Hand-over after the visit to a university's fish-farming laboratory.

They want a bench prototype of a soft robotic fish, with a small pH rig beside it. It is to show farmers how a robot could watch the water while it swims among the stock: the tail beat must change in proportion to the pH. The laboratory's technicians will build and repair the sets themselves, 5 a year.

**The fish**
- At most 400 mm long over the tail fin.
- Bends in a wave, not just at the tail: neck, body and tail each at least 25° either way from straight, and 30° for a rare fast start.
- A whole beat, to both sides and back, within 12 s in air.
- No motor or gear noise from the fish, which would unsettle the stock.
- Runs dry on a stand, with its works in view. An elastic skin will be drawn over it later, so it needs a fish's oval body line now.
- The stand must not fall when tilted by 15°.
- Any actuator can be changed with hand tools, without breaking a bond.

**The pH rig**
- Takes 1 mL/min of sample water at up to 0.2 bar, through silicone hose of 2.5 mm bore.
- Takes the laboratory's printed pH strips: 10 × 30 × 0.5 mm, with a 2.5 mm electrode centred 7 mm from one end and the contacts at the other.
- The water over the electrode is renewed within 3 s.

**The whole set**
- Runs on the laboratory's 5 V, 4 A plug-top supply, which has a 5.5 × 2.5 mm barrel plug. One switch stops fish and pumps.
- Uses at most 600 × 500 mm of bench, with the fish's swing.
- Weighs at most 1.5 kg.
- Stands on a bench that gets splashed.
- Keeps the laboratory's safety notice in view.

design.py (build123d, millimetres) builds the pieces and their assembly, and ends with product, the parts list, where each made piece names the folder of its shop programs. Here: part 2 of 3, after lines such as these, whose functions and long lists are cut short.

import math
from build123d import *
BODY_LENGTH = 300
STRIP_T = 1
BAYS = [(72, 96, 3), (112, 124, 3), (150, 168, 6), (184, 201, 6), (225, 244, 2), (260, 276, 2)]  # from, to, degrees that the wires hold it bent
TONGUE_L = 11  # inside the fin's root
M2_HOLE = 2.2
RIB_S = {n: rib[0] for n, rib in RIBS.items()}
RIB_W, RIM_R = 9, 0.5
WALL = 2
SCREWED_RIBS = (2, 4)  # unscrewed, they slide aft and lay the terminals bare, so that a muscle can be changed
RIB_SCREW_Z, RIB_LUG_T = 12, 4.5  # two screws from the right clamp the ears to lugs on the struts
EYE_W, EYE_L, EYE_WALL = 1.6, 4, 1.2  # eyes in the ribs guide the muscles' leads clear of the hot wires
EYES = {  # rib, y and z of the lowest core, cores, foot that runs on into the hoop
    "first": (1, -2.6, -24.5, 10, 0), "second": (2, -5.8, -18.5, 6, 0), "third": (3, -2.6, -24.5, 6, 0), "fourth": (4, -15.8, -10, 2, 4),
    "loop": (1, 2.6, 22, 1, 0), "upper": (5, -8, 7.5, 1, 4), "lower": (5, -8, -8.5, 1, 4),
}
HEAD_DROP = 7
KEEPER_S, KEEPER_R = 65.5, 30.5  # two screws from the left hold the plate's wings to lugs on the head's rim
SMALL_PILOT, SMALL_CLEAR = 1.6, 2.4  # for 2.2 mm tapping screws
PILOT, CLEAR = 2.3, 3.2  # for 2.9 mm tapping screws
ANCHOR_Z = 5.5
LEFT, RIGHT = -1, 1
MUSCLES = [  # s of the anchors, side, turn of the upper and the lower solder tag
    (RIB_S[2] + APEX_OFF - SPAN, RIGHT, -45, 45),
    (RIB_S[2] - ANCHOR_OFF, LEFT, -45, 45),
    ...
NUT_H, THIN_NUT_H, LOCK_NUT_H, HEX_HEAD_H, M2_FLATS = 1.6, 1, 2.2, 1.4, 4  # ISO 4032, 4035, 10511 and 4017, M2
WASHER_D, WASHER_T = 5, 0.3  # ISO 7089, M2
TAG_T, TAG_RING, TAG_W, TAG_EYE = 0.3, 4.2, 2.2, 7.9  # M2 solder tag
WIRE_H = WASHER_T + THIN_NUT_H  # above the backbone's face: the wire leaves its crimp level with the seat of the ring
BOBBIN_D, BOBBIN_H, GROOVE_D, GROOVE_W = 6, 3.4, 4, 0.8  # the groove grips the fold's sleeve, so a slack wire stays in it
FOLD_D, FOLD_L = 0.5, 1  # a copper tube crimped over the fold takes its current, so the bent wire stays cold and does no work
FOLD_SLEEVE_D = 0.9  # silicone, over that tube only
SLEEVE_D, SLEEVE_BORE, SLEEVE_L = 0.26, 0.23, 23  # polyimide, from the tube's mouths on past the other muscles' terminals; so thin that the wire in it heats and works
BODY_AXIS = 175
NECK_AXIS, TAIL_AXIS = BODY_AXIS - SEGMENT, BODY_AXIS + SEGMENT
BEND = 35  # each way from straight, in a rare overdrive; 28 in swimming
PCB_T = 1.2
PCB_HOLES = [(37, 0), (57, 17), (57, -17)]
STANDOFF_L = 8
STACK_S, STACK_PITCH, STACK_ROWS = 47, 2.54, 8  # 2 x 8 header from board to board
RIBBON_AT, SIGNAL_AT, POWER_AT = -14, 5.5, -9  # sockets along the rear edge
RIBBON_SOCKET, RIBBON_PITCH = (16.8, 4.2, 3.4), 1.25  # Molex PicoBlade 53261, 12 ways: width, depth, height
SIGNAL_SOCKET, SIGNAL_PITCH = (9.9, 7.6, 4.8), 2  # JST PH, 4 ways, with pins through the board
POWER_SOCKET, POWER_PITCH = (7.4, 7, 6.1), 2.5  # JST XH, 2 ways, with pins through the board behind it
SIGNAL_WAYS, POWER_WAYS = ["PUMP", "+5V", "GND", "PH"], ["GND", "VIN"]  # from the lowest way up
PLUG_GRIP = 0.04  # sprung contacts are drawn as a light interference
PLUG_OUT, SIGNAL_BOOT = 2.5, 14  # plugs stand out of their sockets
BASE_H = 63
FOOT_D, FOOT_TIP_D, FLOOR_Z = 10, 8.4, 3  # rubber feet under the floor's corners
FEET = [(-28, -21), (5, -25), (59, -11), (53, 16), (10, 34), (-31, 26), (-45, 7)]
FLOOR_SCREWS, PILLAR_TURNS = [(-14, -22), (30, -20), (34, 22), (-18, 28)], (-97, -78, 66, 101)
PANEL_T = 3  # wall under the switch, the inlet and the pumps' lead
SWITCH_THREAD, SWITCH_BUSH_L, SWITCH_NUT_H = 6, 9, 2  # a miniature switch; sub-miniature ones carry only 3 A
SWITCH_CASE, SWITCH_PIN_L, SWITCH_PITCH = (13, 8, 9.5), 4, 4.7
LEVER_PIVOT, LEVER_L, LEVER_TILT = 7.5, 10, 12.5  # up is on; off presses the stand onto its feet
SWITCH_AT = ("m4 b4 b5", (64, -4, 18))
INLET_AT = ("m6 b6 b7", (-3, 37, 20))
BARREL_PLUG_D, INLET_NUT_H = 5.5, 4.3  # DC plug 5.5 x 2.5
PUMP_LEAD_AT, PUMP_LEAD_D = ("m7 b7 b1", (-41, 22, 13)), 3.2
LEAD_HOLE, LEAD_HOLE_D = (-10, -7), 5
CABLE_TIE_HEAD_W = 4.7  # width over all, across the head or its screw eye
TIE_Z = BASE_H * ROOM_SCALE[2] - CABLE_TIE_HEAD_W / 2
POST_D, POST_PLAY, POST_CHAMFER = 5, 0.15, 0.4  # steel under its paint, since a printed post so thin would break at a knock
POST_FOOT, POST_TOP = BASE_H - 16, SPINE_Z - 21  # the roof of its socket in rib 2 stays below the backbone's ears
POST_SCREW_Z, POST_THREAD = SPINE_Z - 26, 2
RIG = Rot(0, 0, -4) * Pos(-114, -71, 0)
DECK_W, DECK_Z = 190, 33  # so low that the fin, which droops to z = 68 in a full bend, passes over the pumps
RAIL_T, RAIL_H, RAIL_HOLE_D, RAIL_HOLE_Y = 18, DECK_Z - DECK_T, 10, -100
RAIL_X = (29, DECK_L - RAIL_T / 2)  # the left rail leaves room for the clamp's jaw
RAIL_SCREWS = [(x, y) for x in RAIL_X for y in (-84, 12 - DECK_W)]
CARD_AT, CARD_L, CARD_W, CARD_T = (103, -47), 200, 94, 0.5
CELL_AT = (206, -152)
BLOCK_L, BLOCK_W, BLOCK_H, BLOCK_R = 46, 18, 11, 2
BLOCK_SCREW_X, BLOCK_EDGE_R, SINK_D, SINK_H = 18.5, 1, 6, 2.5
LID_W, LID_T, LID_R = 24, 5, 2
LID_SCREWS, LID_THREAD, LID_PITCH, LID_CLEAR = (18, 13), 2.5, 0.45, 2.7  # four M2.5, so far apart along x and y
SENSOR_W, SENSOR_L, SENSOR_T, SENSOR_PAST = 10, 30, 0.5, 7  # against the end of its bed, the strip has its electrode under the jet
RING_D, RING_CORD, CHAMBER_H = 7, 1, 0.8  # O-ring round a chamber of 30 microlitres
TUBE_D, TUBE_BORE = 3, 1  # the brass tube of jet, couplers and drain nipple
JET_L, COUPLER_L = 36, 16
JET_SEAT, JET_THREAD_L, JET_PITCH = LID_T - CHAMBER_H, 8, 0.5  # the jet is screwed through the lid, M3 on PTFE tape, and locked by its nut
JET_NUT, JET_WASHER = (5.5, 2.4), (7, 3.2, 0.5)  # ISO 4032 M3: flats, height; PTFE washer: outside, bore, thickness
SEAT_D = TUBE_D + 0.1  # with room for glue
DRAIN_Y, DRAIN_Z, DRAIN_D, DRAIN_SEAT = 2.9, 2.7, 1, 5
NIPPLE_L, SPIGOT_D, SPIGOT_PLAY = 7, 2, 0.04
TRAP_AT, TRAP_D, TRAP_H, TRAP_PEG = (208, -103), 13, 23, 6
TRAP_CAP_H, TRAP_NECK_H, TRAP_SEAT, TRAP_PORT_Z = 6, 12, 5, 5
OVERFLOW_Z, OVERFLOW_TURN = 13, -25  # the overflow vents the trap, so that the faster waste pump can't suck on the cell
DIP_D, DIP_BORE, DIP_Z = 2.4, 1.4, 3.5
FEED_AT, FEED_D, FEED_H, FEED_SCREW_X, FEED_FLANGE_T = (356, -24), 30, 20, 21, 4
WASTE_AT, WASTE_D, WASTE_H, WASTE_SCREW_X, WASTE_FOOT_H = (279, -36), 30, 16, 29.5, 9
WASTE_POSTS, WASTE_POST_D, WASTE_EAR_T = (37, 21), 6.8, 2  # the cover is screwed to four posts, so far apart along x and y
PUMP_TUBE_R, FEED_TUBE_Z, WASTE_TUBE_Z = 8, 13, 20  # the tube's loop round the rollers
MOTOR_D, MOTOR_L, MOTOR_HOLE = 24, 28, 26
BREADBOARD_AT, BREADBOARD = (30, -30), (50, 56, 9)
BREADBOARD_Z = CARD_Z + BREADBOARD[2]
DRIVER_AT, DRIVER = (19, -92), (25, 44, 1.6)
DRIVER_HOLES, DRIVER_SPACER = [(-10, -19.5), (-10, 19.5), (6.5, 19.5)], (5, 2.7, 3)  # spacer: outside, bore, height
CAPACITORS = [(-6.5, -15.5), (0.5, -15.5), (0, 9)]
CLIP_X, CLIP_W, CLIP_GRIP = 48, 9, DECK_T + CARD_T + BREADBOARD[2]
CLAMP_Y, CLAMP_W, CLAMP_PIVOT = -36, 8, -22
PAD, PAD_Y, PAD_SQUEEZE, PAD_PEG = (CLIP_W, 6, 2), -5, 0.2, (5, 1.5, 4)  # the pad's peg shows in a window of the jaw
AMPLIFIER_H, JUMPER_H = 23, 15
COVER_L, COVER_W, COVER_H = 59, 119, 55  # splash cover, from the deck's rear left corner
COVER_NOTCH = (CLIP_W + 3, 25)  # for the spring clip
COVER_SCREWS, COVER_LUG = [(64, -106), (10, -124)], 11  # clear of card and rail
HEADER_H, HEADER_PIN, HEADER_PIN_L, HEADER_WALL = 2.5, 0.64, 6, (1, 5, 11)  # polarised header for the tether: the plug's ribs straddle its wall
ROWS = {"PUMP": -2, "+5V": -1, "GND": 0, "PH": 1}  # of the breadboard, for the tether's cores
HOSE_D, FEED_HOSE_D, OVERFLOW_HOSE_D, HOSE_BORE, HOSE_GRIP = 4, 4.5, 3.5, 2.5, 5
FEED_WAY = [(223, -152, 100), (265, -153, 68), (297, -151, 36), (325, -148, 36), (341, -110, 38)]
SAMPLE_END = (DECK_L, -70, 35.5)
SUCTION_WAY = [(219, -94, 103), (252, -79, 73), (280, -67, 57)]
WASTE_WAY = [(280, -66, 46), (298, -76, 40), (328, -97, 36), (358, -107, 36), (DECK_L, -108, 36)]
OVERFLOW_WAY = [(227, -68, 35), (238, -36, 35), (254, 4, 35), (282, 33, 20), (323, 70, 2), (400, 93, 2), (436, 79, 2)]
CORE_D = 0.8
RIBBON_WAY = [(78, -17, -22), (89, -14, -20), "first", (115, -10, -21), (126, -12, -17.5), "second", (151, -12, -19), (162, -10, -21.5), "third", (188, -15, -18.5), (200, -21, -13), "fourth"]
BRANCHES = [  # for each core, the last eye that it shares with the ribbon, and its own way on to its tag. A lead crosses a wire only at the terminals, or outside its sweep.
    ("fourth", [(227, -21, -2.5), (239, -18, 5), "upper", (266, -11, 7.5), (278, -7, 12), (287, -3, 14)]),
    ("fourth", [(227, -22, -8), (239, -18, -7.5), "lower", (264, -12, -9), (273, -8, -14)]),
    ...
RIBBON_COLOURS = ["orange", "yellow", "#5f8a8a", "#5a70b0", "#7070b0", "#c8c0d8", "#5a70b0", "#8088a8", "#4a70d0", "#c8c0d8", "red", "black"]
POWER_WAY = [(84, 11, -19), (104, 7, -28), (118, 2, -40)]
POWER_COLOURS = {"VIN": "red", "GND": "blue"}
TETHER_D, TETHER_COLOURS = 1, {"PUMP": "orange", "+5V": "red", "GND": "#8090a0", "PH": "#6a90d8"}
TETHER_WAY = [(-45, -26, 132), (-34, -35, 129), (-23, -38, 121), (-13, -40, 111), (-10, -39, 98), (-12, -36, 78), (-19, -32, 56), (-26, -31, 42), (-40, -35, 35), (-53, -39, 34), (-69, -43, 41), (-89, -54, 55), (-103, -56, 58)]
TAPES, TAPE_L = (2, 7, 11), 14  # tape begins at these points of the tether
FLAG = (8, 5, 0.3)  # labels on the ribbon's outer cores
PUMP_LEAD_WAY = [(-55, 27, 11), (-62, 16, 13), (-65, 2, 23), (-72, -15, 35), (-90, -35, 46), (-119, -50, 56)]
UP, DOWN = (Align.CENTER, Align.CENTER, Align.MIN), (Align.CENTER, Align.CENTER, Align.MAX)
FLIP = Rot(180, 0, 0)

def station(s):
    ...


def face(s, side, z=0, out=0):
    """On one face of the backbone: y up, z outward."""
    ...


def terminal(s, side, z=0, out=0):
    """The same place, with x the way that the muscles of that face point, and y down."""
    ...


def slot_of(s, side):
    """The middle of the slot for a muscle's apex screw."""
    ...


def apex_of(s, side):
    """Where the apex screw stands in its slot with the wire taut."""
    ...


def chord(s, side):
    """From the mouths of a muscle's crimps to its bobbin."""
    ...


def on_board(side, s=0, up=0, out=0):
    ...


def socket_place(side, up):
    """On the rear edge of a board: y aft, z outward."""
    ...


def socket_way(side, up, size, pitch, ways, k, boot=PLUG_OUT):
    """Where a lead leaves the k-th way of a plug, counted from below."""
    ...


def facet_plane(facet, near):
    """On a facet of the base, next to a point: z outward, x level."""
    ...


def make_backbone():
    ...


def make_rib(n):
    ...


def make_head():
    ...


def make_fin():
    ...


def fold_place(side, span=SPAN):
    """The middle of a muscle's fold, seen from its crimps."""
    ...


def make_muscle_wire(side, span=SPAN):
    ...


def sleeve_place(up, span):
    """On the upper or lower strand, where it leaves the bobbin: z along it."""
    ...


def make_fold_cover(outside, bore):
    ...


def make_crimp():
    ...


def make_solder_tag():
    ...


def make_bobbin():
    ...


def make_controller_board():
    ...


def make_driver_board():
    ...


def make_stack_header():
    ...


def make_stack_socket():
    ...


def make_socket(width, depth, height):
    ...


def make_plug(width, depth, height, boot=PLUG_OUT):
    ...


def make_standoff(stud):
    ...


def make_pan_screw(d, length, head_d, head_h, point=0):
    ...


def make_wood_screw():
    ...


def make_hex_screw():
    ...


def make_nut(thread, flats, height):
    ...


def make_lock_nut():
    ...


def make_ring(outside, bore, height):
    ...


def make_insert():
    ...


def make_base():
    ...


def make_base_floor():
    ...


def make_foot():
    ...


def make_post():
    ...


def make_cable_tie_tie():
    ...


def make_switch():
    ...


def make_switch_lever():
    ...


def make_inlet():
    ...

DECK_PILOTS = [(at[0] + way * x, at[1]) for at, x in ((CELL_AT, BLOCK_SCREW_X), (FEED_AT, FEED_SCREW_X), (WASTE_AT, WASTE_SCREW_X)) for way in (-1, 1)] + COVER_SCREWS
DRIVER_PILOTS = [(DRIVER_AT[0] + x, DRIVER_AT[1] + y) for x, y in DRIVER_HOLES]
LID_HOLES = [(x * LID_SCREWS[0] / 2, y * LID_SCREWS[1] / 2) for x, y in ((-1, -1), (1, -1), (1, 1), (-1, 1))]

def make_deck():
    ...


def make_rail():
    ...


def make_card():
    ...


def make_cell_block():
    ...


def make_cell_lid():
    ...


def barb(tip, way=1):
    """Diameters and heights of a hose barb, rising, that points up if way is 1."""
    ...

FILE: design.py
def make_stem(*outline):
    with BuildPart() as stem:
        with BuildSketch(Plane.XZ):
            Polygon(*[(d / 2, z) for d, z in [(TUBE_BORE, outline[0][1]), *outline, (TUBE_BORE, outline[-1][1])]], align=None)
        revolve(axis=Axis.Z)
    return stem.part


def make_jet():
    return make_stem((TUBE_D, -JET_SEAT), *barb(JET_L))


def make_coupler():
    return make_stem(*barb(0, -1), *barb(COUPLER_L))


def make_drain_nipple():
    return make_stem((SPIGOT_D - SPIGOT_PLAY, -DRAIN_SEAT), (SPIGOT_D - SPIGOT_PLAY, 0), (TUBE_D, 0), *barb(NIPPLE_L))


def make_o_ring():
    with BuildPart() as ring:
        Torus((RING_D + RING_CORD) / 2, RING_CORD / 2)
    return ring.part


def make_sensor():
    with BuildPart() as sensor:
        with Locations((0, SENSOR_PAST, 0)):
            Box(SENSOR_W, SENSOR_L, SENSOR_T, align=(Align.CENTER, Align.MAX, Align.MAX))
    return sensor.part


def make_sensor_plug():
    with BuildPart() as plug:
        Box(13, 10, 5)
        chamfer(plug.edges().filter_by(Axis.Y), 0.8)
        with Locations((0, 5, 0)):
            Box(SENSOR_W, 6, SENSOR_T - PLUG_GRIP, align=(Align.CENTER, Align.MAX, Align.CENTER), mode=Mode.SUBTRACT)
    return plug.part


OVERFLOW = Pos(0, 0, OVERFLOW_Z) * Rot(0, 0, OVERFLOW_TURN) * Rot(-90, 0, 0)


def make_trap_bowl():
    port = make_stem((TUBE_D, 0), *barb(TRAP_D))
    with BuildPart() as bowl:
        Cone(TRAP_D / 2 - 1, TRAP_D / 2, TRAP_H, align=UP)
        Cylinder(TRAP_PEG / 2 - 0.05, TRAP_PEG, align=DOWN)
        with Locations(Location((0, 0, TRAP_PORT_Z), (90, 0, 0)), OVERFLOW):
            add(port)
            Cylinder(TUBE_BORE / 2, TRAP_D, align=UP, mode=Mode.SUBTRACT)
        with Locations((0, 0, 2)):
            Cone(TRAP_D / 2 - 2, TRAP_D / 2 - 1, TRAP_H - 2, align=UP, mode=Mode.SUBTRACT)
    return bowl.part


def make_trap_cap():
    with BuildPart() as cap:
        Cylinder(TRAP_D / 2 + 0.3, TRAP_CAP_H, align=UP)
        with BuildSketch(Plane.XZ):  # the neck swells in its middle, and tapers to the coupler
            with Locations((0, TRAP_CAP_H)):
                Polygon((0, 0), (2.4, 0), (2.4, 0.4 * TRAP_NECK_H), (2.8, 0.45 * TRAP_NECK_H), (2.8, 0.7 * TRAP_NECK_H), (2.1, TRAP_NECK_H), (0, TRAP_NECK_H), align=None)
        revolve(axis=Axis.Z)
        Cylinder(DIP_D / 2, TRAP_H - DIP_Z, align=DOWN)  # dip tube
        Hole(DIP_BORE / 2)
        with Locations((0, 0, TRAP_CAP_H + TRAP_NECK_H)):
            Hole(SEAT_D / 2, TRAP_SEAT)
    return cap.part


def tube_way(z, d):
    """Sketches the way of a pump's tube: round the rollers and out at the front."""
    with BuildSketch(Plane.XY.offset(z)) as way:
        with Locations((0, -20)):
            SlotCenterToCenter(40, 2 * PUMP_TUBE_R + d, rotation=90)
            SlotCenterToCenter(40, 2 * PUMP_TUBE_R - d, rotation=90, mode=Mode.SUBTRACT)
    return way.sketch


def make_feed_pump():
    way = tube_way(FEED_TUBE_Z, HOSE_D)
    with BuildPart() as pump:
        with BuildSketch():  # flange
            with BuildLine():
                CenterArc((0, 0), FEED_D / 2 + 1.5, 0, 360)
                for x in (-FEED_SCREW_X, FEED_SCREW_X):
                    CenterArc((x, 0), 4, 0, 360)
            make_hull()
            with GridLocations(2 * FEED_SCREW_X, 0, 2, 1):
                Circle(CLEAR / 2, mode=Mode.SUBTRACT)
        extrude(amount=FEED_FLANGE_T)
        Cylinder(FEED_D / 2, FEED_H, align=UP)
        fillet(pump.edges().group_by(Axis.Z)[-1], 2)
        with Locations((0, 0, FEED_H)):  # the shaft's end shows in its hole
            Hole(1.6, 1.5)
            Cylinder(1, 1.5, align=DOWN)
        with GridLocations(FEED_D, 0, 2, 1):  # latches of the head
            Box(4, 7, FEED_H / 2, align=UP)
        with BuildSketch(Plane.XZ.offset(FEED_D / 2)):  # a boss for each tube port
            with Locations((0, FEED_TUBE_Z / 2 + 2)):
                with GridLocations(2 * PUMP_TUBE_R, 0, 2, 1):
                    RectangleRounded(HOSE_D + 3, FEED_TUBE_Z + 4, 1.5)
        extrude(amount=-6)
        extrude(way, amount=HOSE_D / 2, both=True, mode=Mode.SUBTRACT)
        Cylinder(MOTOR_D / 2, MOTOR_L, align=DOWN)
    return pump.part


def make_waste_pump():
    with BuildPart() as pump:
        with BuildSketch() as feet:
            with GridLocations(2 * WASTE_SCREW_X - 8, 0, 2, 1):
                Rectangle(20, 18)
            corners = feet.vertices().sort_by(Axis.X)
            fillet(corners[:2] + corners[-2:], 8)
        extrude(amount=WASTE_FOOT_H)
        fillet(pump.edges().group_by(Axis.Z)[-1], 1)
        with Locations(*[(x, 0, WASTE_FOOT_H) for x in (-WASTE_SCREW_X, WASTE_SCREW_X)]):
            CounterBoreHole(CLEAR / 2, 3, WASTE_FOOT_H - FEED_FLANGE_T)
        with BuildSketch(Plane.XY.offset(WASTE_FOOT_H - 2)):  # bed
            RectangleRounded(44, 28, 3.5)
        extrude(amount=6)
        with Locations((0, 0, WASTE_FOOT_H)):
            with GridLocations(*WASTE_POSTS, 2, 2):  # posts for the cover
                Cylinder(WASTE_POST_D / 2, WASTE_H - 3, align=UP)
                Cylinder(1, WASTE_H - 3, align=UP, mode=Mode.SUBTRACT)
            Cylinder(PUMP_TUBE_R - 4.5, WASTE_H, align=UP)  # rotor
            with PolarLocations(PUMP_TUBE_R - 4.6, 3, 30):
                Cylinder(2.5, WASTE_H - 1, align=UP)  # rollers
            Cylinder(MOTOR_D / 2, WASTE_FOOT_H + MOTOR_L, align=DOWN)
    return pump.part


def make_waste_pump_cover():
    way = tube_way(WASTE_TUBE_Z, HOSE_D)
    with BuildPart() as cover:
        with Locations((0, 0, WASTE_FOOT_H + 4)):
            Cylinder(WASTE_D / 2, WASTE_H, align=UP)
            fillet(cover.edges().group_by(Axis.Z)[-1], 2)
            Cylinder(WASTE_D / 2 - 3.5, WASTE_H + 0.6, align=UP)  # raised field
            Cylinder(5, WASTE_H + 1.4, align=UP)  # bearing boss
            fillet(cover.edges().group_by(Axis.Z)[-1], 0.6)
        with BuildSketch(Plane.XY.offset(WASTE_FOOT_H + WASTE_H - 3)):  # rim and ears
            Circle(WASTE_D / 2 + 1.5)
            for turn in (-1, 1):
                SlotCenterPoint((0, 0), (WASTE_POSTS[0] / 2, turn * WASTE_POSTS[1] / 2), WASTE_POST_D)
            with GridLocations(*WASTE_POSTS, 2, 2):
                Circle(M2_HOLE / 2, mode=Mode.SUBTRACT)
        extrude(amount=WASTE_EAR_T)
        Cylinder(PUMP_TUBE_R + 2, WASTE_FOOT_H + WASTE_H + 1, align=UP, mode=Mode.SUBTRACT)
        extrude(way, amount=HOSE_D / 2, both=True, mode=Mode.SUBTRACT)
    return cover.part


def make_breadboard():
    length, width, height = BREADBOARD
    with BuildPart() as breadboard:
        Box(*BREADBOARD, align=UP)
        with Locations((0, 0, height)):
            Box(2.4, width, 2.5, align=DOWN, mode=Mode.SUBTRACT)
            with GridLocations(13 * STACK_PITCH, 0, 2, 1):  # seams of the supply rails
                Box(0.4, width, 0.6, align=DOWN, mode=Mode.SUBTRACT)
        with BuildSketch(Plane.XY.offset(height)):  # tie points
            with Locations((-3.5 * STACK_PITCH, 0), (3.5 * STACK_PITCH, 0)):
                with GridLocations(STACK_PITCH, STACK_PITCH, 5, 21):
                    Rectangle(1, 1)
            with Locations((-8 * STACK_PITCH, 0), (8 * STACK_PITCH, 0)):
                with GridLocations(STACK_PITCH, STACK_PITCH, 2, 20):
                    Rectangle(1, 1)
        extrude(amount=-1.5, mode=Mode.SUBTRACT)
    return breadboard.part


def make_pin_block(columns, rows, height):
    """What stands in the breadboard's tie points: a plug, or the amplifier."""
    with BuildPart() as block:
        Box(columns * STACK_PITCH - 0.1, rows * STACK_PITCH - 0.1, height, align=UP)
        with GridLocations(STACK_PITCH, STACK_PITCH, columns, rows):
            Box(1 + PLUG_GRIP, 1 + PLUG_GRIP, 1.5, align=DOWN)
    return block.part


def make_tether_socket():
    block = make_pin_block(1, len(ROWS), HEADER_H)
    with BuildPart() as socket:
        add(block)
        with Locations((0.05 - STACK_PITCH / 2, 0, 0)):
            Box(*HEADER_WALL, align=(Align.MAX, Align.CENTER, Align.MIN))
        with GridLocations(0, STACK_PITCH, 1, len(ROWS)):
            Box(HEADER_PIN, HEADER_PIN, HEADER_H + HEADER_PIN_L, align=UP)
    return socket.part


def make_tether_plug():
    width, height = len(ROWS) * STACK_PITCH - 0.1, JUMPER_H - HEADER_H
    with BuildPart() as plug:
        with BuildSketch():
            Rectangle(STACK_PITCH - 0.1, width)
            with Locations((0.05 - STACK_PITCH / 2, 0)):  # ribs
                Rectangle(HEADER_WALL[0], width, align=(Align.MAX, Align.CENTER))
                Rectangle(HEADER_WALL[0], HEADER_WALL[1] + 0.4, align=(Align.MAX, Align.CENTER), mode=Mode.SUBTRACT)
        extrude(amount=height)
        with GridLocations(0, STACK_PITCH, 1, len(ROWS)):
            Box(HEADER_PIN - PLUG_GRIP, HEADER_PIN - PLUG_GRIP, HEADER_PIN_L + 1, align=UP, mode=Mode.SUBTRACT)
    return plug.part


def make_pump_driver():
    with BuildPart() as driver:
        Box(*DRIVER, align=UP)
        with Locations(*DRIVER_HOLES):
            Hole(SMALL_CLEAR / 2)
        with Locations((-9, -1, DRIVER[2])):  # terminal block
            Box(6.5, 16, 8.5, align=UP)
            with Locations((0, 0, 8.5)):
                with GridLocations(0, STACK_PITCH, 1, 6):
                    Hole(0.9, 2)
    return driver.part


def make_pump_driver_chips():
    with BuildPart() as chips:
        with Locations((10.5, 0, 0)):  # socket strip
            Box(STACK_PITCH, 15 * STACK_PITCH, 8.5, align=UP)
        with Locations((1, -4, 0)):
            Box(10, 10, 2, align=UP)
    return chips.part


def make_capacitor():
    with BuildPart() as can:
        Cylinder(3.15, 7, align=UP)
        fillet(can.edges().group_by(Axis.Z)[-1], 0.5)
    return can.part


def make_splash_cover():
    corner = (Align.MIN, Align.MAX, Align.MIN)
    with BuildPart() as cover:
        with Locations((0, 0, CARD_T)):  # it stands on the card
            Box(COVER_L, COVER_W, COVER_H - CARD_T, align=corner)
        with Locations((0, -WALL, 0)):  # open below, and on the left for the leads
            Box(COVER_L - WALL, COVER_W - 2 * WALL, COVER_H - WALL, align=corner, mode=Mode.SUBTRACT)
        Box(COVER_L - WALL, WALL, CARD_T + BREADBOARD[2] + 1, align=corner, mode=Mode.SUBTRACT)  # the rear wall ends above the breadboard
        with Locations((CLIP_X, 0, 0)):
            Box(COVER_NOTCH[0], 2 * WALL, COVER_NOTCH[1], align=UP, mode=Mode.SUBTRACT)
        with BuildSketch():  # lugs
            with Locations(*COVER_SCREWS):
                Rectangle(COVER_LUG, COVER_LUG)
                Circle(CLEAR / 2, mode=Mode.SUBTRACT)
        extrude(amount=FEED_FLANGE_T)
    return cover.part


def make_clip():
    jaw = CLIP_GRIP / 2 + PAD[2] - PAD_SQUEEZE
    with BuildPart() as clip:
        with BuildSketch(Plane.YZ) as side:
            half = [(2, jaw - 2), (-1, jaw), (-8, jaw), (-8, jaw + 2), (-1, jaw + 8), (6, jaw + 7), (17, jaw + 11), (18, jaw + 7), (10, 3)]
            Polygon(*(half + [(y, -z) for y, z in half[::-1]])[::-1], align=None)
            fillet(side.vertices().filter_by(lambda corner: abs(corner.Y) > jaw + 4 and corner.X < 10), 5)  # the jaws' backs
            with Locations((6, 0)):
                Circle(1.5, mode=Mode.SUBTRACT)  # pivot
        extrude(amount=CLIP_W / 2, both=True)
        with BuildSketch():  # round ends of the handles
            with Locations((0, 17.5)):
                RectangleRounded(CLIP_W + 0.2, 40, CLIP_W / 2, align=(Align.CENTER, Align.MAX))
        extrude(amount=CLIP_GRIP + 10, both=True, mode=Mode.INTERSECT)
        with Locations((0, PAD_Y, 0)):  # windows for the pads' pegs
            Box(*PAD_PEG[:2], 2 * CLIP_GRIP, mode=Mode.SUBTRACT)
    return clip.part


def make_clamp():
    """About its pivot, the jaws toward +x."""
    jaw, tip = CLIP_GRIP / 2 - PLUG_GRIP, 7.5 - CLAMP_PIVOT
    with BuildPart() as clamp:
        with BuildSketch(Plane.XZ) as side:
            half = [(-8, 0), (-36, 13), (-35, 18), (-6, 10), (6, 16), (tip - 9, 19), (tip, jaw + 4), (tip, jaw), (tip - 5, jaw), (tip - 9, 13), (11, 9), (7, 0)]
            Polygon(*[(x, -z) for x, z in half[1:-1]], *half[::-1], align=None)
            fillet(side.vertices().filter_by(lambda corner: abs(corner.Y) > jaw + 0.5), 2)
            Circle(1.5, mode=Mode.SUBTRACT)  # pivot
            for x, z, d in ((3, 9.5, 5), (10, 13, 2.5)):
                with Locations((x, z), (x, -z)):
                    Circle(d / 2, mode=Mode.SUBTRACT)
        extrude(amount=CLAMP_W / 2, both=True)
    return clamp.part


def make_clip_pad():
    with BuildPart() as pad:
        Box(*PAD, align=UP)
        with Locations((0, 0, PAD[2])):
            Box(*PAD_PEG, align=UP)
    return pad.part


def make_tape():
    with BuildPart() as tape:
        with BuildSketch():
            SlotOverall(5.6, 2.6)
            SlotOverall(4.8, 1.8, mode=Mode.SUBTRACT)
        extrude(amount=TAPE_L)
    return tape.part


def make_flag():
    length, width, thickness = FLAG
    with BuildPart() as flag:
        with BuildSketch():
            Circle(CORE_D / 2 + thickness / 2)
            Rectangle(length, thickness, align=(Align.MIN, Align.CENTER))
            Circle(CORE_D / 2, mode=Mode.SUBTRACT)
        extrude(amount=width)
    return flag.part


# ---- Hoses, in the rig's frame; each end lies HOSE_GRIP over its nipple

JET_TOP = Vector(*CELL_AT, DECK_Z + BLOCK_H + LID_T + JET_L)
TRAP_TOP = Vector(*TRAP_AT, DECK_Z + TRAP_H + TRAP_CAP_H + TRAP_NECK_H - TRAP_SEAT + COUPLER_L)
FEED_LOOP = Vector(*FEED_AT, DECK_Z + FEED_TUBE_Z)
WASTE_LOOP = Vector(*WASTE_AT, DECK_Z + WASTE_TUBE_Z)
OUTLET = Plane(FEED_LOOP + (PUMP_TUBE_R - 1.5, -25.5, 0), z_dir=(-1, -3, 0))  # couplers of the feed pump
INTAKE = Plane(FEED_LOOP + (3, -28, -7), z_dir=(9, -5, -1))
X, Y, Z = Vector(1, 0, 0), Vector(0, 1, 0), Vector(0, 0, 1)


def at(plane, z):
    return plane.origin + plane.z_dir * z


def hose(corners, outside, bore):
    """Straight at both ends, and round each corner in the widest arc that fits."""
    corners = [Vector(corner) for corner in corners]
    legs = [after - before for before, after in zip(corners, corners[1:])]
    room = [leg.length / 2 if 0 < k < len(legs) - 1 else leg.length - HOSE_GRIP for k, leg in enumerate(legs)]
    with BuildPart() as tube:
        with BuildLine() as path:
            here = corners[0]
            for corner, before, after, reach in zip(corners[1:], legs, legs[1:], map(min, room, room[1:])):
                start, end = corner - before.normalized() * reach, corner + after.normalized() * reach
                if start != here:
                    Line(here, start)
                TangentArc(start, end, tangent=before)
                here = end
            Line(here, corners[-1])
        with BuildSketch(Plane(corners[0], z_dir=legs[0])):
            Circle(outside / 2)
            Circle(bore / 2, mode=Mode.SUBTRACT)
        sweep(path=path.wire())
    return tube.part


def pump_loop(centre, way):
    """Round the rollers, from the left to the right if way is 1."""
    return [centre + (side * way * PUMP_TUBE_R, y, 0) for side, y in ((-1, -21), (-1, PUMP_TUBE_R), (1, PUMP_TUBE_R))]


def make_sample_hose():
    return hose([at(INTAKE, COUPLER_L - HOSE_GRIP), at(INTAKE, COUPLER_L + 8), SAMPLE_END], FEED_HOSE_D, HOSE_BORE)


def make_pump_tube():
    return hose([at(INTAKE, HOSE_GRIP), at(INTAKE, -5), *pump_loop(FEED_LOOP, 1), FEED_LOOP + (PUMP_TUBE_R, -21, 0), at(OUTLET, HOSE_GRIP)], HOSE_D, HOSE_BORE)


def make_feed_hose():
    return hose([JET_TOP - Z * HOSE_GRIP, JET_TOP + Z * 8, *FEED_WAY, at(OUTLET, COUPLER_L + 8), at(OUTLET, COUPLER_L - HOSE_GRIP)], FEED_HOSE_D, HOSE_BORE)

def make_drain_hose():
    start = Vector(*CELL_AT, DECK_Z + BLOCK_H + DRAIN_Z) + Y * (LID_W / 2 + NIPPLE_L)
    end = Vector(*TRAP_AT, DECK_Z + TRAP_PORT_Z) - Y * TRAP_D
    return hose([start - Y * HOSE_GRIP, start + Y * 4, end - Y * 4, end + Y * HOSE_GRIP], HOSE_D, HOSE_BORE)


def make_overflow_hose():
    port = Plane(Pos(*TRAP_AT, DECK_Z) * OVERFLOW)
    return hose([at(port, TRAP_D - HOSE_GRIP), at(port, TRAP_D + 8), *OVERFLOW_WAY], OVERFLOW_HOSE_D, HOSE_BORE)


def make_waste_hose():
    return hose([TRAP_TOP - Z * HOSE_GRIP, TRAP_TOP + Z * 17, *SUCTION_WAY, *pump_loop(WASTE_LOOP, -1), WASTE_LOOP + (-PUMP_TUBE_R, -21, 0), *WASTE_WAY], HOSE_D, HOSE_BORE)


# ---- Wiring

def body_at(s):
    return "head" if s < NECK_AXIS else "stand" if s < BODY_AXIS else "trunk" if s < TAIL_AXIS else "tail"


def on_fish(s, y, z):
    return body_at(s), (station(s) * Pos(0, y, z)).position


def on_stand(*points, frame=Location()):
    return [("stand", (frame * Pos(*point)).position) for point in points]


def cable(d, colour, stops):
    """A stop is a body, a point and, where the cable is guided, its direction."""
    points = [point for _, point, *_ in stops]
    ways = [((here - before).normalized() if k else Vector()) + ((after - here).normalized() if k < len(points) - 1 else Vector()) for k, (before, here, after) in enumerate(zip(points[:1] + points, points, points[1:] + points[-1:]))]
    return {"d": d, "finish": f"{colour} plastic", "through": [[body, list(point), list((guided[0] if guided else way).normalized())] for (body, point, *guided), way in zip(stops, ways)]}


def lead_way(places, lift=0):
    """The points of a lead along the fish; an eye gives its two mouths."""
    stops = []
    for place in places:
        if place in EYES:
            rib, y, z, *_ = EYES[place]
            eye = Plane(station(RIB_S[rib]) * Pos(0, y, z + lift))
            stops += [(body_at(RIB_S[rib]), eye.origin + eye.x_dir * way * EYE_L / 2, eye.x_dir) for way in (-1, 1)]
        else:
            stops += [on_fish(*place[:2], place[2] + lift)]
    return stops


def muscle_lead(lane):
    """One core of the ribbon, from its plug to its solder tag. The lowest cores run furthest aft."""
    s, side, *turns = MUSCLES[5 - lane // 2]
    last_eye, branch = BRANCHES[lane]
    plug = socket_way(LEFT, RIBBON_AT, RIBBON_SOCKET, RIBBON_PITCH, len(BRANCHES), lane)
    shared = RIBBON_WAY[:RIBBON_WAY.index(last_eye) + 1] if last_eye else []
    tag = terminal(s, side, -ANCHOR_Z if lane % 2 else ANCHOR_Z, WIRE_H + 1.5 * TAG_T) * Rot(0, 0, turns[lane % 2]) * Pos(TAG_EYE, 0)
    stops = [*lead_way(shared, lane * CORE_D), *lead_way(branch), (body_at(s), tag.position)]
    straight = (stops[0][1] - plug.position).normalized() * (FLAG[1] + 1)  # room for a label
    return cable(CORE_D, RIBBON_COLOURS[lane], [("head", plug.position), ("head", plug.position + straight), *stops])


def flag_place(lane):
    """A label on a core of the ribbon, just behind its plug; it points away from the other cores."""
    start, on = (Vector(point) for _, point, _ in muscle_lead(lane)["through"][:2])
    way = (on - start).normalized()
    return Plane(start + way, x_dir=way.cross(Y) * (1 if lane else -1), z_dir=way).location


def tape_place(k):
    """A wrap of tape on the tether, from its k-th point on."""
    way = Vector(TETHER_WAY[k + 1]) - Vector(TETHER_WAY[k])
    return Plane(TETHER_WAY[k], x_dir=way.cross(Y), z_dir=way)


def tether_core(k, end):
    """One core of the tether, from the k-th way of the controller's plug to its plug in the breadboard."""
    beside = (k - 1.5) * TETHER_D
    plug = socket_way(LEFT, SIGNAL_AT, SIGNAL_SOCKET, SIGNAL_PITCH, len(SIGNAL_WAYS), k, SIGNAL_BOOT)
    points = [Vector(point) + tape_place(n - (n - 1 in TAPES)).x_dir * beside for n, point in enumerate(TETHER_WAY)]
    return cable(TETHER_D, TETHER_COLOURS[SIGNAL_WAYS[k]], [("head", plug.position)] + on_stand(*points) + on_stand((-6, 4, 63 - beside), (4, -13, 69 - beside), frame=RIG) + end)


if __name__ == "__main__":
    tag, crimp, bobbin, left_wire, right_wire = make_solder_tag(), make_crimp(), make_bobbin(), make_muscle_wire(LEFT), make_muscle_wire(RIGHT)
    fold_tube, fold_sleeve, sleeve = make_fold_cover(FOLD_D, SLEEVE_D), make_fold_cover(FOLD_SLEEVE_D, FOLD_D), make_ring(SLEEVE_D, SLEEVE_BORE, SLEEVE_L)
    nut, thin_nut, lock_nut, washer = make_nut(2, M2_FLATS, NUT_H), make_nut(2, M2_FLATS, THIN_NUT_H), make_lock_nut(), make_ring(WASHER_D, M2_HOLE, WASHER_T)
    board_screw, anchor_screw, apex_screw = (make_pan_screw(2, length, 4, 1.6) for length in (4, 5, 8))
    tapping_screw, long_screw = (make_pan_screw(2.9, length, 5.5, 2.4, 2.3) for length in (13, 16))
    lid_screw, driver_screw, wood_screw = make_pan_screw(2.5, 12, 5, 2.1), make_pan_screw(2.2, 13, 4.2, 1.8, 1.8), make_wood_screw()
    insert, stud_standoff, standoff, spacer, rail = make_insert(), make_standoff(4), make_standoff(0), make_ring(*DRIVER_SPACER), make_rail()
    capacitor, coupler, tape, flag, foot, cable_tie = make_capacitor(), make_coupler(), make_tape(), make_flag(), make_foot(), make_cable_tie_tie()

    anchors = [(terminal(s, side, z), turn) for s, side, *turns in MUSCLES for z, turn in zip((ANCHOR_Z, -ANCHOR_Z), turns)]
    apexes = [terminal(apex_of(s, side), side) for s, side, *_ in MUSCLES]
    spans = [abs(slot_of(s, side) - s) for s, side, *_ in MUSCLES]
    folds = [chord(s, side) * fold_place(side, span) for (s, side, *_), span in zip(MUSCLES, spans)]
    behind = Pos(0, 0, -STRIP_T) * FLIP  # on the backbone's other face
    keepers = [face(KEEPER_S, LEFT, up - HEAD_DROP) for up in (KEEPER_R, -KEEPER_R)]  # for the head, and then for ribs 2 and 4
    keepers += [face(RIB_S[n], RIGHT, z) for n in SCREWED_RIBS for z in (RIB_SCREW_Z, -RIB_SCREW_Z)]
    panel, inlet, pump_lead = facet_plane(*SWITCH_AT).location * Rot(0, 0, 90), facet_plane(*INLET_AT).location, facet_plane(*PUMP_LEAD_AT).location
    switch = panel * Pos(0, 0, -PANEL_T)
    cell = RIG * Pos(*CELL_AT, DECK_Z + BLOCK_H)
    trap, feed, waste = (RIG * Pos(*place, DECK_Z) for place in (TRAP_AT, FEED_AT, WASTE_AT))
    breadboard, driver = RIG * Pos(*BREADBOARD_AT, BREADBOARD_Z), RIG * Pos(*DRIVER_AT, DECK_Z + DRIVER_SPACER[2])
    clip, clip_pad = RIG * Pos(CLIP_X, 0, BREADBOARD_Z - CLIP_GRIP / 2), make_clip_pad()
    sensor_plug = cell * Pos(0, SENSOR_PAST - SENSOR_L + 1, -SENSOR_T / 2)

    def tie_point(column, row):
        """On the breadboard, in pitches from its middle. Columns -5.5 to -1.5 of one row are one strip; column -7.5 is the plus rail."""
        return breadboard * Pos(column * STACK_PITCH, row * STACK_PITCH)

    assembly = Compound(children=[
        make_base(),  # Base-1
        Pos(0, 0, FLOOR_Z) * make_base_floor(),  # Base floor-1
        *[Pos(x, y, FLOOR_Z) * foot for x, y in FEET],  # Foot
        Pos(0, 0, POST_FOOT) * make_post(),  # Post-1
        switch * make_switch(),  # Switch-1
        switch * make_switch_lever(),  # Switch lever-1
        panel * make_nut(SWITCH_THREAD, 8, SWITCH_NUT_H),  # Switch nut-1
        inlet * make_inlet(),  # Inlet-1
        inlet * Pos(0, 0, -PANEL_T) * FLIP * make_nut(12, 14, INLET_NUT_H),  # Inlet nut-1
        Pos(*LEAD_HOLE, TIE_Z) * Rot(-90, 0, 0) * cable_tie,  # Cable tie-1
        pump_lead * Pos(0, 0, -PANEL_T - CABLE_TIE_HEAD_W / 2) * Rot(-90, 0, 0) * cable_tie,  # Cable tie-2
        station(RIB_S[2]) * make_backbone(),  # Backbone-1
        station(0) * make_head(),  # Head-1
        station(RIB_S[1]) * make_rib(1),  # First rib-1
        station(RIB_S[2]) * make_rib(2),  # Second rib-1
        station(RIB_S[3]) * make_rib(3),  # Third rib-1
        station(RIB_S[4]) * make_rib(4),  # Fourth rib-1
        station(RIB_S[5]) * make_rib(5),  # Fifth rib-1
        station(BODY_LENGTH) * make_fin(),  # Fin-1
        *[place * Pos(0, 0, -STRIP_T) * insert for place in keepers],  # Insert
        *[place * Pos(0, 0, WASHER_T) * anchor_screw for place in keepers],  # Keeper screw
        Pos(-RIB_W / 2, 0, POST_SCREW_Z) * Rot(0, -90, 0) * make_hex_screw(),  # Post screw-1
        *[chord(s, side) * left_wire for s, side, *_ in MUSCLES[1::2]],  # Muscle wire
        *[chord(s, side) * right_wire for s, side, *_ in MUSCLES[0:4:2]],  # Right muscle wire
        chord(*MUSCLES[4][:2]) * make_muscle_wire(RIGHT, spans[4]),  # Short muscle wire-1
        *[place * fold_tube for place in folds],  # Fold tube
        *[place * fold_sleeve for place in folds],  # Fold sleeve
        *[place * sleeve_place(up, span) * sleeve for place, span in zip(folds, spans) for up in (-1, 1)],  # Wire sleeve
        *[place * behind * Pos(0, 0, WASHER_T) * anchor_screw for place, _ in anchors],  # Anchor screw
        *[place * washer for place in [p for p, _ in anchors] + [p * behind for p, _ in anchors] + [p * behind for p in apexes] + keepers],  # Washer
        *[place * Pos(0, 0, WASHER_T) * thin_nut for place, _ in anchors],  # Thin nut
        *[place * Pos(0, 0, WIRE_H) * crimp for place, _ in anchors],  # Crimp
        *[place * Pos(0, 0, WIRE_H + TAG_T) * Rot(0, 0, turn) * tag for place, turn in anchors],  # Solder tag
        *[place * Pos(0, 0, WIRE_H + 2 * TAG_T) * nut for place, _ in anchors],  # Nut
        *[place * bobbin for place in apexes],  # Bobbin
        *[place * behind * Pos(0, 0, WASHER_T) * apex_screw for place in apexes],  # Apex screw
        *[place * Pos(0, 0, BOBBIN_H) * lock_nut for place in apexes],  # Lock nut
        *[face(s, LEFT, up - HEAD_DROP) * stud_standoff for s, up in PCB_HOLES],  # Stud standoff
        *[face(s, RIGHT, up - HEAD_DROP) * standoff for s, up in PCB_HOLES],  # Standoff
        on_board(LEFT, STACK_S) * make_controller_board(),  # Controller board-1
        on_board(RIGHT, STACK_S) * make_driver_board(),  # Driver board-1
        *[on_board(side, s, up, PCB_T) * board_screw for side in (LEFT, RIGHT) for s, up in PCB_HOLES],  # Board screw
        on_board(LEFT, STACK_S) * make_stack_header(),  # Stacking header-1
        on_board(RIGHT, STACK_S) * make_stack_socket(),  # Stacking socket-1
        socket_place(LEFT, RIBBON_AT) * make_socket(*RIBBON_SOCKET),  # Ribbon socket-1
        socket_place(LEFT, RIBBON_AT) * make_plug(*RIBBON_SOCKET),  # Ribbon plug-1
        socket_place(LEFT, SIGNAL_AT) * make_socket(*SIGNAL_SOCKET),  # Signal socket-1
        socket_place(LEFT, SIGNAL_AT) * make_plug(*SIGNAL_SOCKET, SIGNAL_BOOT),  # Signal plug-1
        socket_place(RIGHT, POWER_AT) * make_socket(*POWER_SOCKET),  # Power socket-1
        socket_place(RIGHT, POWER_AT) * make_plug(*POWER_SOCKET),  # Power plug-1
        *[tape_place(k).location * tape for k in TAPES],  # Tape tag
        *[flag_place(lane) * flag for lane in (0, 11)],  # Flag tag
        RIG * Pos(0, 0, DECK_Z) * make_deck(),  # Deck-1
        *[RIG * Pos(x, 0, 0) * rail for x in RAIL_X],  # Rail
        *[RIG * Pos(x, y, DECK_Z) * wood_screw for x, y in RAIL_SCREWS],  # Wood screw
        RIG * Pos(*CARD_AT, DECK_Z) * make_card(),  # Warning card-1
        cell * make_cell_block(),  # Cell block-1
        cell * make_sensor(),  # pH sensor-1
        cell * Pos(0, 0, CHAMBER_H / 2) * make_o_ring(),  # Cell seal-1
        cell * make_cell_lid(),  # Cell lid-1
        cell * Pos(0, 0, LID_T) * make_jet(),  # Jet-1
        cell * Pos(0, 0, LID_T) * make_ring(*JET_WASHER),  # Jet washer-1
        cell * Pos(0, 0, LID_T + JET_WASHER[2]) * make_nut(TUBE_D, *JET_NUT),  # Jet nut-1
        cell * Pos(0, LID_W / 2, DRAIN_Z) * Rot(-90, 0, 0) * make_drain_nipple(),  # Drain nipple-1
        sensor_plug * make_sensor_plug(),  # Sensor plug-1
        *[cell * Pos(x, y, LID_T) * lid_screw for x, y in LID_HOLES],  # Lid screw
        *[RIG * Pos(x, y, DECK_Z + BLOCK_H - SINK_H) * long_screw for x, y in DECK_PILOTS[:2]],  # Block screw
        *[Pos(x, y, FLOOR_Z) * FLIP * tapping_screw for x, y in FLOOR_SCREWS],  # Tapping screw
        *[RIG * Pos(x, y, DECK_Z + FEED_FLANGE_T) * tapping_screw for x, y in DECK_PILOTS[2:]],  # Tapping screw
        trap * make_trap_bowl(),  # Trap bowl-1
        trap * Pos(0, 0, TRAP_H) * make_trap_cap(),  # Trap cap-1
        feed * make_feed_pump(),  # Feed pump-1
        waste * make_waste_pump(),  # Waste pump-1
        waste * make_waste_pump_cover(),  # Waste pump cover-1
        *[waste * place * Pos(0, 0, WASTE_FOOT_H + WASTE_H - 3 + WASTE_EAR_T) * apex_screw for place in GridLocations(*WASTE_POSTS, 2, 2)],  # Waste pump screw
        *[RIG * place * coupler for place in (Pos(TRAP_TOP - Z * COUPLER_L), OUTLET.location, INTAKE.location)],  # Coupler
        RIG * make_sample_hose(),  # Sample hose-1
        RIG * make_pump_tube(),  # Feed pump tube-1
        RIG * make_feed_hose(),  # Feed hose-1
        RIG * make_drain_hose(),  # Drain hose-1
        RIG * make_overflow_hose(),  # Overflow hose-1
        RIG * make_waste_hose(),  # Waste hose-1
        breadboard * Pos(0, 0, -BREADBOARD[2]) * make_breadboard(),  # Breadboard-1
        tie_point(-3.5, 1.5) * make_pin_block(1, 6, AMPLIFIER_H),  # Sensor amplifier-1
        tie_point(-4.5, 3) * make_pin_block(1, 3, JUMPER_H),  # Electrode plug-1
        tie_point(-4.5, -0.5) * make_tether_socket(),  # Tether socket-1
        tie_point(-4.5, -0.5) * Pos(0, 0, HEADER_H) * make_tether_plug(),  # Tether plug-1
        tie_point(-3, ROWS["PUMP"]) * make_pin_block(2, 1, JUMPER_H),  # Command plug-1
        tie_point(-8, -8) * make_pin_block(2, 2, JUMPER_H),  # Jumper plug-1
        clip * make_clip(),  # Spring clip-1
        *[clip * Rot(0, turn, 0) * Pos(0, PAD_Y, CLIP_GRIP / 2 - PAD_SQUEEZE) * clip_pad for turn in (0, 180)],  # Clip pad
        RIG * Pos(CLAMP_PIVOT, CLAMP_Y, BREADBOARD_Z - CLIP_GRIP / 2) * make_clamp(),  # Side clip-1
        driver * make_pump_driver(),  # Pump driver-1
        driver * Pos(0, 0, DRIVER[2]) * make_pump_driver_chips(),  # Pump driver chips-1
        *[driver * Pos(x, y, DRIVER[2]) * capacitor for x, y in CAPACITORS],  # Pump driver capacitor
        *[RIG * Pos(x, y, DECK_Z) * spacer for x, y in DRIVER_PILOTS],  # Spacer
        *[driver * Pos(x, y, DRIVER[2]) * driver_screw for x, y in DRIVER_HOLES],  # Driver screw
        RIG * Pos(0, 0, DECK_Z) * make_splash_cover(),  # Splash cover-1
    ])

    def copies(name, *numbers):
        return [f"{name}-{n}" for n in numbers]

    def made(name, material, finish, **more):
        return {name: {"folder": name.lower().replace(" ", "_"), "material": material, "finish": finish, **more}}

    def bought(name, sold_as, material, finish, grams, **more):
        return {name: {"bought": sold_as, "material": material, "finish": finish, "grams": grams, **more}}

    def thread(male, d, pitch, start, end):
        return {"male": male, "d": d, "pitch": pitch, "from": [0, 0, start], "to": [0, 0, end]}

    def put(names, place, way, travel):
        """A step of assembly; way is in the frame of place."""
        return {"put": names, "from": list((place * Pos(*way)).position - place.position), "travel": travel}

    def past_lever(name, rise, slant):
        """Along the switch's bush, then along its leaning lever."""
        return {"put": [name], "path": [list(Plane(switch).z_dir * rise), list(Plane(switch * Rot(0, -LEVER_TILT, 0)).z_dir * slant)]}

    def both(name, m, after=0):
        """The copies at the two anchors of muscle m."""
        return copies(name, after + 2 * m + 1, after + 2 * m + 2)

    def stud_steps(*muscles):
        """Screws from behind, between washers, stay in the strip as studs. Their thin nuts take 0.03 N m, and no thread locker, which would craze the polycarbonate."""
        return [put(names, anchors[2 * m][0], way, 7) for m in muscles for names, way in ((both("Washer", m, 12), -Z), (both("Anchor screw", m), -Z), (both("Washer", m), Z), (both("Thin nut", m), Z))]

    def apex_steps(*muscles):
        """The lock nuts go on dry too, and are loosened to set a wire. They stand on the bobbins, where a socket is clear of all wires."""
        return [put([name], apexes[m], way, 9) for m in muscles for name, way in ((f"Washer-{m + 25}", -Z), (f"Apex screw-{m + 1}", -Z), (f"Bobbin-{m + 1}", Z), (f"Lock nut-{m + 1}", Z))]

    def terminal_steps(*muscles):
        """The second nut locks the first. It turns on the tag, which is held, so it doesn't drag the crimp round."""
        return [put(both(name, m), anchors[2 * m][0], Z, 6) for m in muscles for name in ("Crimp", "Solder tag", "Nut")]

    def wire_steps(*muscles):
        return [{"put": [wires[m], f"Fold tube-{m + 1}", f"Fold sleeve-{m + 1}", *both("Wire sleeve", m)], "in_place": "threaded"} for m in muscles]

    def from_tail(name, n):
        return put([name], station(RIB_S[n]), X, BODY_LENGTH + TONGUE_L + RIB_W - RIB_S[n])

    def keeper_steps(k):
        """The two screws that hold the head (0), rib 2 (1) or rib 4 (2) to the backbone."""
        return [put(both("Washer", k, 30), keepers[2 * k], Z, 3), put(both("Keeper screw", k), keepers[2 * k], Z, 7)]

    def insert_step(k):
        return put(both("Insert", k), keepers[2 * k], Z, 6)

    wires = ["Right muscle wire-1", "Muscle wire-1", "Right muscle wire-2", "Muscle wire-2", "Short muscle wire-1", "Muscle wire-3"]
    in_breadboard = ["Sensor amplifier-1", "Electrode plug-1", "Tether socket-1", "Command plug-1", "Jumper plug-1"]
    bodies = {
        "stand": ["Base-1"],
        "head": ["Head-1", "Controller board-1", "Driver board-1", "Stacking header-1", "Stacking socket-1", *[f"{name} {half}-1" for name in ("Ribbon", "Signal", "Power") for half in ("socket", "plug")],
                 *copies("Insert", 1, 2), *copies("Washer", 31, 32), *copies("Keeper screw", 1, 2), *copies("Flag tag", 1, 2),
                 *copies("Stud standoff", 1, 2, 3), *copies("Standoff", 1, 2, 3), *copies("Board screw", *range(1, 7))],
        "trunk": ["Third rib-1", "Fourth rib-1", "Fifth rib-1", *both("Insert", 2), *both("Washer", 2, 30), *both("Keeper screw", 2)],
        "tail": ["Fin-1"],
        "switch lever": ["Switch lever-1"],
    }
    for m, (s, side, *_) in enumerate(MUSCLES):
        bodies[body_at(s)] += [copy for name in ("Anchor screw", "Washer", "Thin nut", "Solder tag", "Crimp", "Nut") for copy in both(name, m)] + both("Washer", m, 12)
        bodies[body_at(slot_of(s, side))] += [wires[m], f"Washer-{m + 25}", *both("Wire sleeve", m), *[f"{name}-{m + 1}" for name in ("Fold tube", "Fold sleeve", "Bobbin", "Apex screw", "Lock nut")]]

    def bend(name, on, moves, s, drawn):
        return {"name": name, "type": "hinge", "on": on, "moves": moves, "at": list(station(s).position), "axis": [0, 0, 1], "range": [-BEND - drawn, BEND - drawn], "flexes": "Backbone-1"}

    neck_drawn, body_drawn, tail_drawn = (way * (BAYS[k][2] + BAYS[k + 1][2]) for way, k in ((1, 0), (-1, 2), (-1, 4)))

    def swim(neck, body, tail, seconds):
        return {"move": {"neck": neck - neck_drawn, "body": body - body_drawn, "tail": tail - tail_drawn}, "seconds": seconds}

    power_runs = {net: [("head", socket_way(RIGHT, POWER_AT, POWER_SOCKET, POWER_PITCH, len(POWER_WAYS), k).position)] + [on_fish(s, y + dy, z) for s, y, z in POWER_WAY]
                  + on_stand((-12, -5 + dy, 76), *[(LEAD_HOLE[0], LEAD_HOLE[1] + dy, z) for z in (BASE_H, TIE_Z, 48)]) for k, (net, dy) in enumerate(zip(POWER_WAYS, (0.9, -0.9)))}
    terminals = [on_stand((-22, (k - 2.5) * STACK_PITCH - 1, 5), (-12.25, (k - 2.5) * STACK_PITCH - 1, 5), frame=driver) for k in range(6)]
    twin_start, twin_end = on_stand((0, 0, -12), frame=pump_lead), on_stand((-26, 12, 6), frame=driver)
    switch_in, switch_out = (on_stand((x, 0, -SWITCH_CASE[2] - SWITCH_PIN_L), frame=switch) for x in (0, -SWITCH_PITCH))
    inlet_plus, inlet_minus = (on_stand((x, 0, -18.5), frame=inlet) for x in (0, -4))
    rail_hole = [(-12, RAIL_HOLE_Y, 26), (2, RAIL_HOLE_Y, RAIL_H / 2), *[(RAIL_X[0] + way * (RAIL_T / 2 + 3), RAIL_HOLE_Y, RAIL_H / 2) for way in (-1, 1)]]

    def into(column, row, height=JUMPER_H):
        """The last two points of a lead that comes down into the breadboard, or into a plug on it."""
        return on_stand((0, 0, height + 6), (0, 0, height), frame=tie_point(column, row))

    # Supply: 5 V from a 4 A plug-top unit, by its keyed barrel plug into the base's inlet; 3.4 A at the peak. The toggle switch follows the inlet, and is the stop: it cuts muscles and pumps.
    #   Fish: red lead from the switch to the upper way of the power plug, blue from the inlet's minus to the lower; 3 A fuse, a transistor against reversed supply, 5 V rail of both boards.
    #   Six muscles, 5 ohms, interlocked in pairs, so three at a time (2.8 A): one pulsed switch each on the driver board, through the stacking header and two cores of the ribbon.
    #   Pulses of 940 mA: 840 mA effective for an overdrive, 730 mA for a stroke, 385 mA to hold it. The controller reads each wire's current as its position.
    #   Two pump motors, 5 V 0.3 A: grey twin lead from the switch to the last two ways of the pump driver's terminal block, then two leads each under the deck.
    #   Breadboard rows: 4 to 2 electrode, reference and shield of the pH sensor, into the amplifier; 1 to -1 the amplifier's pH, ground and 5 V, on the tether; -2 the tether's pump command.
    #   From row -2 the brown and white leads start the two pumps, and the black one enables their driver. The blue lead feeds its logic from row -1, by the red link and the plus rail.
    #   The tether's ground ends at the amplifier, so that no muscle or motor current flows in it.
    cables = [
        *[muscle_lead(lane) for lane in range(len(BRANCHES))],
        *[tether_core(k, into(-4.5, ROWS[net])) for k, net in enumerate(SIGNAL_WAYS)],
        cable(1.6, POWER_COLOURS["VIN"], power_runs["VIN"] + on_stand((10, -8, 34), (36, -10, 17)) + switch_out),
        cable(1.6, POWER_COLOURS["GND"], power_runs["GND"] + on_stand((-11, -3, 32), (-8, 8, 15)) + inlet_minus),
        cable(1.6, "red", inlet_plus + on_stand((0, 10, 11), (14, 0, 9), (38, -11, 8)) + switch_in),
        cable(1.3, "red", switch_out + on_stand((36, -14, 12), (0, -12, 9), (-26, 4, 8)) + twin_start),
        cable(1.3, "black", inlet_minus + on_stand((-12, 10, 10), (-24, 8, 8)) + twin_start),
        cable(PUMP_LEAD_D, "light grey", twin_start + on_stand((0, 0, 0), (0, 0, 4), frame=pump_lead) + on_stand(*PUMP_LEAD_WAY) + on_stand((-14, -10, 57), (-18, -36, 55), (-16, -62, 47), frame=RIG) + twin_end),
        *[cable(1.3, colour, twin_end + terminals[k][1:]) for k, colour in ((4, "black"), (5, "red"))],
        *[cable(1.3, colour, terminals[k][::-1] + on_stand(*[(x, y + 1.4 * (k - 1.5), z - 1) for x, y, z in rail_hole], (150, -80 + 2 * k, 6), (pump[0] - 30, pump[1] - 24 + 2 * k, 4), (pump[0] + tag_x, pump[1] - 6, 3), (pump[0] + tag_x, pump[1], DECK_Z - MOTOR_L), frame=RIG))
          for k, (pump, colour, tag_x) in enumerate((pump, *lead) for pump in (FEED_AT, WASTE_AT) for lead in (("red", 8), ("black", -8)))],
        cable(2, "black", on_stand((0, -5, 0), (0, -14, -2), frame=sensor_plug) + on_stand((202, -DECK_W - 6, 30), (182, -DECK_W + 4, 17), (70, -115, 15), *[(x, y - 1, z + 2.5) for x, y, z in rail_hole[::-1]], (-26, -78, 50), (-6, -42, 77), frame=RIG) + into(-4.5, 3)),
        *[cable(1.3, colour, on_stand((10.5, y, DRIVER[2] + 8.5), (9, y + 4, 26), frame=driver) + on_stand(*way, frame=RIG) + end) for colour, y, way, end in (
            ("brown", -11, [(32, -68, 76), (31, -50, 79), (25, -37, 75)], into(-2.5, ROWS["PUMP"])),
            ("white", -3, [(27, -68, 73), (25, -50, 79), (21, -36.5, 74)], into(-3.5, ROWS["PUMP"])),
            ("blue", 4, [(21, -64, 73), (13, -56, 76)], into(-7.5, -7.5)))],
        cable(1.3, "black", into(-1.5, ROWS["PUMP"], 0)[::-1] + on_stand((33, -38, 52), (43, -50, 49), (51, -64, 43), (39, -68, 44), (31, -74, 53), frame=RIG) + on_stand((10.5, 13, DRIVER[2] + 8.5), frame=driver)),
        cable(1, "red", into(-2.5, ROWS["+5V"], 0)[::-1] + on_stand((0, 0, 7), frame=tie_point(-2.5, 5.5)) + into(-7.5, 6.5, 0)),
    ]

    muscle = "shape memory wire actuator, crimped and sleeved, NiTi 0.2 mm, 70 C, 4 N, 730 mA"
    toggle, trap_unit = "miniature toggle switch, M6 bush, on-off, 5 A at 28 V DC", "liquid trap with dip tube and overflow, 2 ml"
    waste_pump = "peristaltic pump with gear motor and clear cover, 5 V 1.5 W, 2 ml/min"
    pump_driver = "dual motor driver module, 5 V 2 x 1 A, reverse-protected, inputs pulled low"
    product = {
        "name": "Robotic fish with shape memory wire muscles",
        "yearly": 5,
        "pieces": {
            **made("Backbone", "PC", "clear", flexible=True), **made("Head", "PA12", "white plastic"), **made("Fin", "ABS", "white plastic"),
            **{name: piece for nth in ("First", "Second", "Third", "Fourth", "Fifth") for name, piece in made(f"{nth} rib", "PA12", "white plastic").items()},
            **made("Bobbin", "phenolic laminate", "#5a4a40 plastic"),
            **made("Controller board", "FR4", "dark green plastic"), **made("Driver board", "FR4", "dark green plastic"),
            **made("Base", "PA12", "#ece6d2 plastic"), **made("Base floor", "stainless steel 304", "stainless steel"),
            **made("Post", "steel C45", "#ece6d2 paint", threads=[{"male": False, "d": POST_THREAD, "pitch": 0.4, "from": [-POST_D / 2, 0, POST_SCREW_Z - POST_FOOT], "to": [POST_D / 2, 0, POST_SCREW_Z - POST_FOOT]}]),
            **made("Deck", "MDF", "MDF"), **made("Rail", "pine", "pine"), **made("Warning card", "card", "white"), **made("Splash cover", "PA12", "white plastic"),
            **made("Cell block", "acrylic", "white plastic", threads=[{"male": False, "d": LID_THREAD, "pitch": LID_PITCH, "from": [x, y, 0], "to": [x, y, -BLOCK_H]} for x, y in LID_HOLES]),
            **made("Cell lid", "acrylic", "black plastic", threads=[thread(False, TUBE_D, JET_PITCH, LID_T, CHAMBER_H)]),
            **made("Jet", "brass C360", "brass", threads=[thread(True, TUBE_D, JET_PITCH, -JET_SEAT, JET_THREAD_L - JET_SEAT)]),
            **made("Drain nipple", "brass C360", "brass"), **made("Coupler", "brass C360", "brass"),
            **{name: piece for kind in ("Muscle", "Short muscle", "Right muscle") for name, piece in bought(f"{kind} wire", muscle, "nickel-titanium", "dark steel", 0.03, flexible=True).items()},
            **bought("Fold tube", muscle, "copper", "copper", 0.015), **bought("Fold sleeve", muscle, "silicone", "clear", 0.005), **bought("Wire sleeve", muscle, "polyimide", "#c89030 plastic", 0.001, flexible=True),
            **bought("Crimp", muscle, "brass", "tinned", 0.04),
            **bought("Solder tag", "solder tag M2, straight", "brass, tinned", "tinned", 0.06),
            "Anchor screw": {"bought": "ISO7045 M2x5"}, "Board screw": {"bought": "ISO7045 M2x4"}, "Lid screw": {"bought": "ISO7045 M2.5x12"},
            "Apex screw": {"bought": "ISO7045 M2x8"}, "Keeper screw": {"bought": "ISO7045 M2x5"}, "Post screw": {"bought": "ISO4017 M2x6"}, "Insert": {"bought": "INSERT M2x4"},
            "Nut": {"bought": "ISO4032 M2"}, "Thin nut": {"bought": "ISO4035 M2"}, "Lock nut": {"bought": "ISO10511 M2"}, "Washer": {"bought": "ISO7089 M2"}, "Jet nut": {"bought": "ISO4032 M3"},
            "Driver screw": {"bought": "TAPPING 2.2x13"}, "Tapping screw": {"bought": "TAPPING 2.9x13"}, "Block screw": {"bought": "TAPPING 2.9x16"}, "Wood screw": {"bought": "WOOD 3x20"},
            "Cell seal": {"bought": "ORING 7x1"}, "Foot": {"bought": "FOOT 10x3"},
            **bought("Jet washer", "ptfe washer M3, 3.2 x 7 x 0.5", "PTFE", "white plastic", 0.033),
            **bought("Spacer", "round spacer M2.5 x 3, bore 2.7, outside 5, nylon", "pa66", "natural white nylon", 0.05),
            **bought("Stud standoff", "male-female standoff M2 x 8 + 4, 4 across flats, brass", "brass", "brass", 0.9, threads=[thread(True, 2, 0.4, 0, -4), thread(False, 2, 0.4, STANDOFF_L, STANDOFF_L - 4)]),
            **bought("Standoff", "standoff M2 x 8, female-female, 4 across flats, brass", "brass", "brass", 0.75, threads=[thread(False, 2, 0.4, 0, STANDOFF_L)]),
            **bought("Stacking header", "board stacking header 2x8, 2.54 mm pitch, 3 A", "pbt", "black plastic", 2),
            **bought("Stacking socket", "board stacking socket 2x8, 2.54 mm pitch, 3 A", "pbt", "black plastic", 1.3),
            **bought("Ribbon socket", "Molex PicoBlade 53261 socket, 12 ways, 1 A", "pa66", "#e8e0c8 plastic", 0.4),
            **bought("Ribbon plug", "Molex PicoBlade 51021 plug, 12 ways, 1 A", "pa66", "#e8e0c8 plastic", 0.2),
            **bought("Signal socket", "JST PH socket, 4 ways, 2 A", "pa66", "black plastic", 0.5),
            **bought("Signal plug", "JST PH plug with boot, 4 ways, 2 A", "pa66", "white plastic", 0.6),
            **bought("Power socket", "JST XH socket, 2 ways, 3 A", "pa66", "black plastic", 0.3),
            **bought("Power plug", "JST XH plug, 2 ways, 3 A", "pa66", "black plastic", 0.25),
            **bought("Tape tag", "cable marking tape, wrapped", "PVC", "white plastic", 0.1),
            **bought("Flag tag", "cable flag label, wrapped", "PVC", "white plastic", 0.02),
            **bought("Switch", toggle, "brass", "nickel plated", 4.5, threads=[thread(True, SWITCH_THREAD, 0.75, 0, SWITCH_BUSH_L)]), **bought("Switch lever", toggle, "brass", "chrome", 0.4),
            **bought("Switch nut", "panel nut M6 x 0.75, 8 across flats", "brass", "nickel plated", 0.5, threads=[thread(False, SWITCH_THREAD, 0.75, 0, SWITCH_NUT_H)]),
            **bought("Inlet", "DC panel socket 5.5 x 2.5, M12 neck, 5 A", "pa6, glass-filled", "black plastic", 2.6, threads=[thread(True, 12, 1, 0, -14)]),
            **bought("Inlet nut", "panel nut M12 x 1, 14 across flats", "brass", "nickel plated", 2, threads=[thread(False, 12, 1, 0, INLET_NUT_H)]),
            **bought("Cable tie", "cable tie 2.5 x 100, nylon, 80 N", "pa66", "natural white nylon", 0.3, flexible=True),
            **bought("pH sensor", "screen-printed pH cell on polyester, 10 x 30 x 0.5, 2.5 mm polyaniline working electrode", "PET", "white plastic", 0.2),
            **bought("Sensor plug", "edge connector for screen-printed electrodes, 3 ways", "pa66", "black plastic", 1),
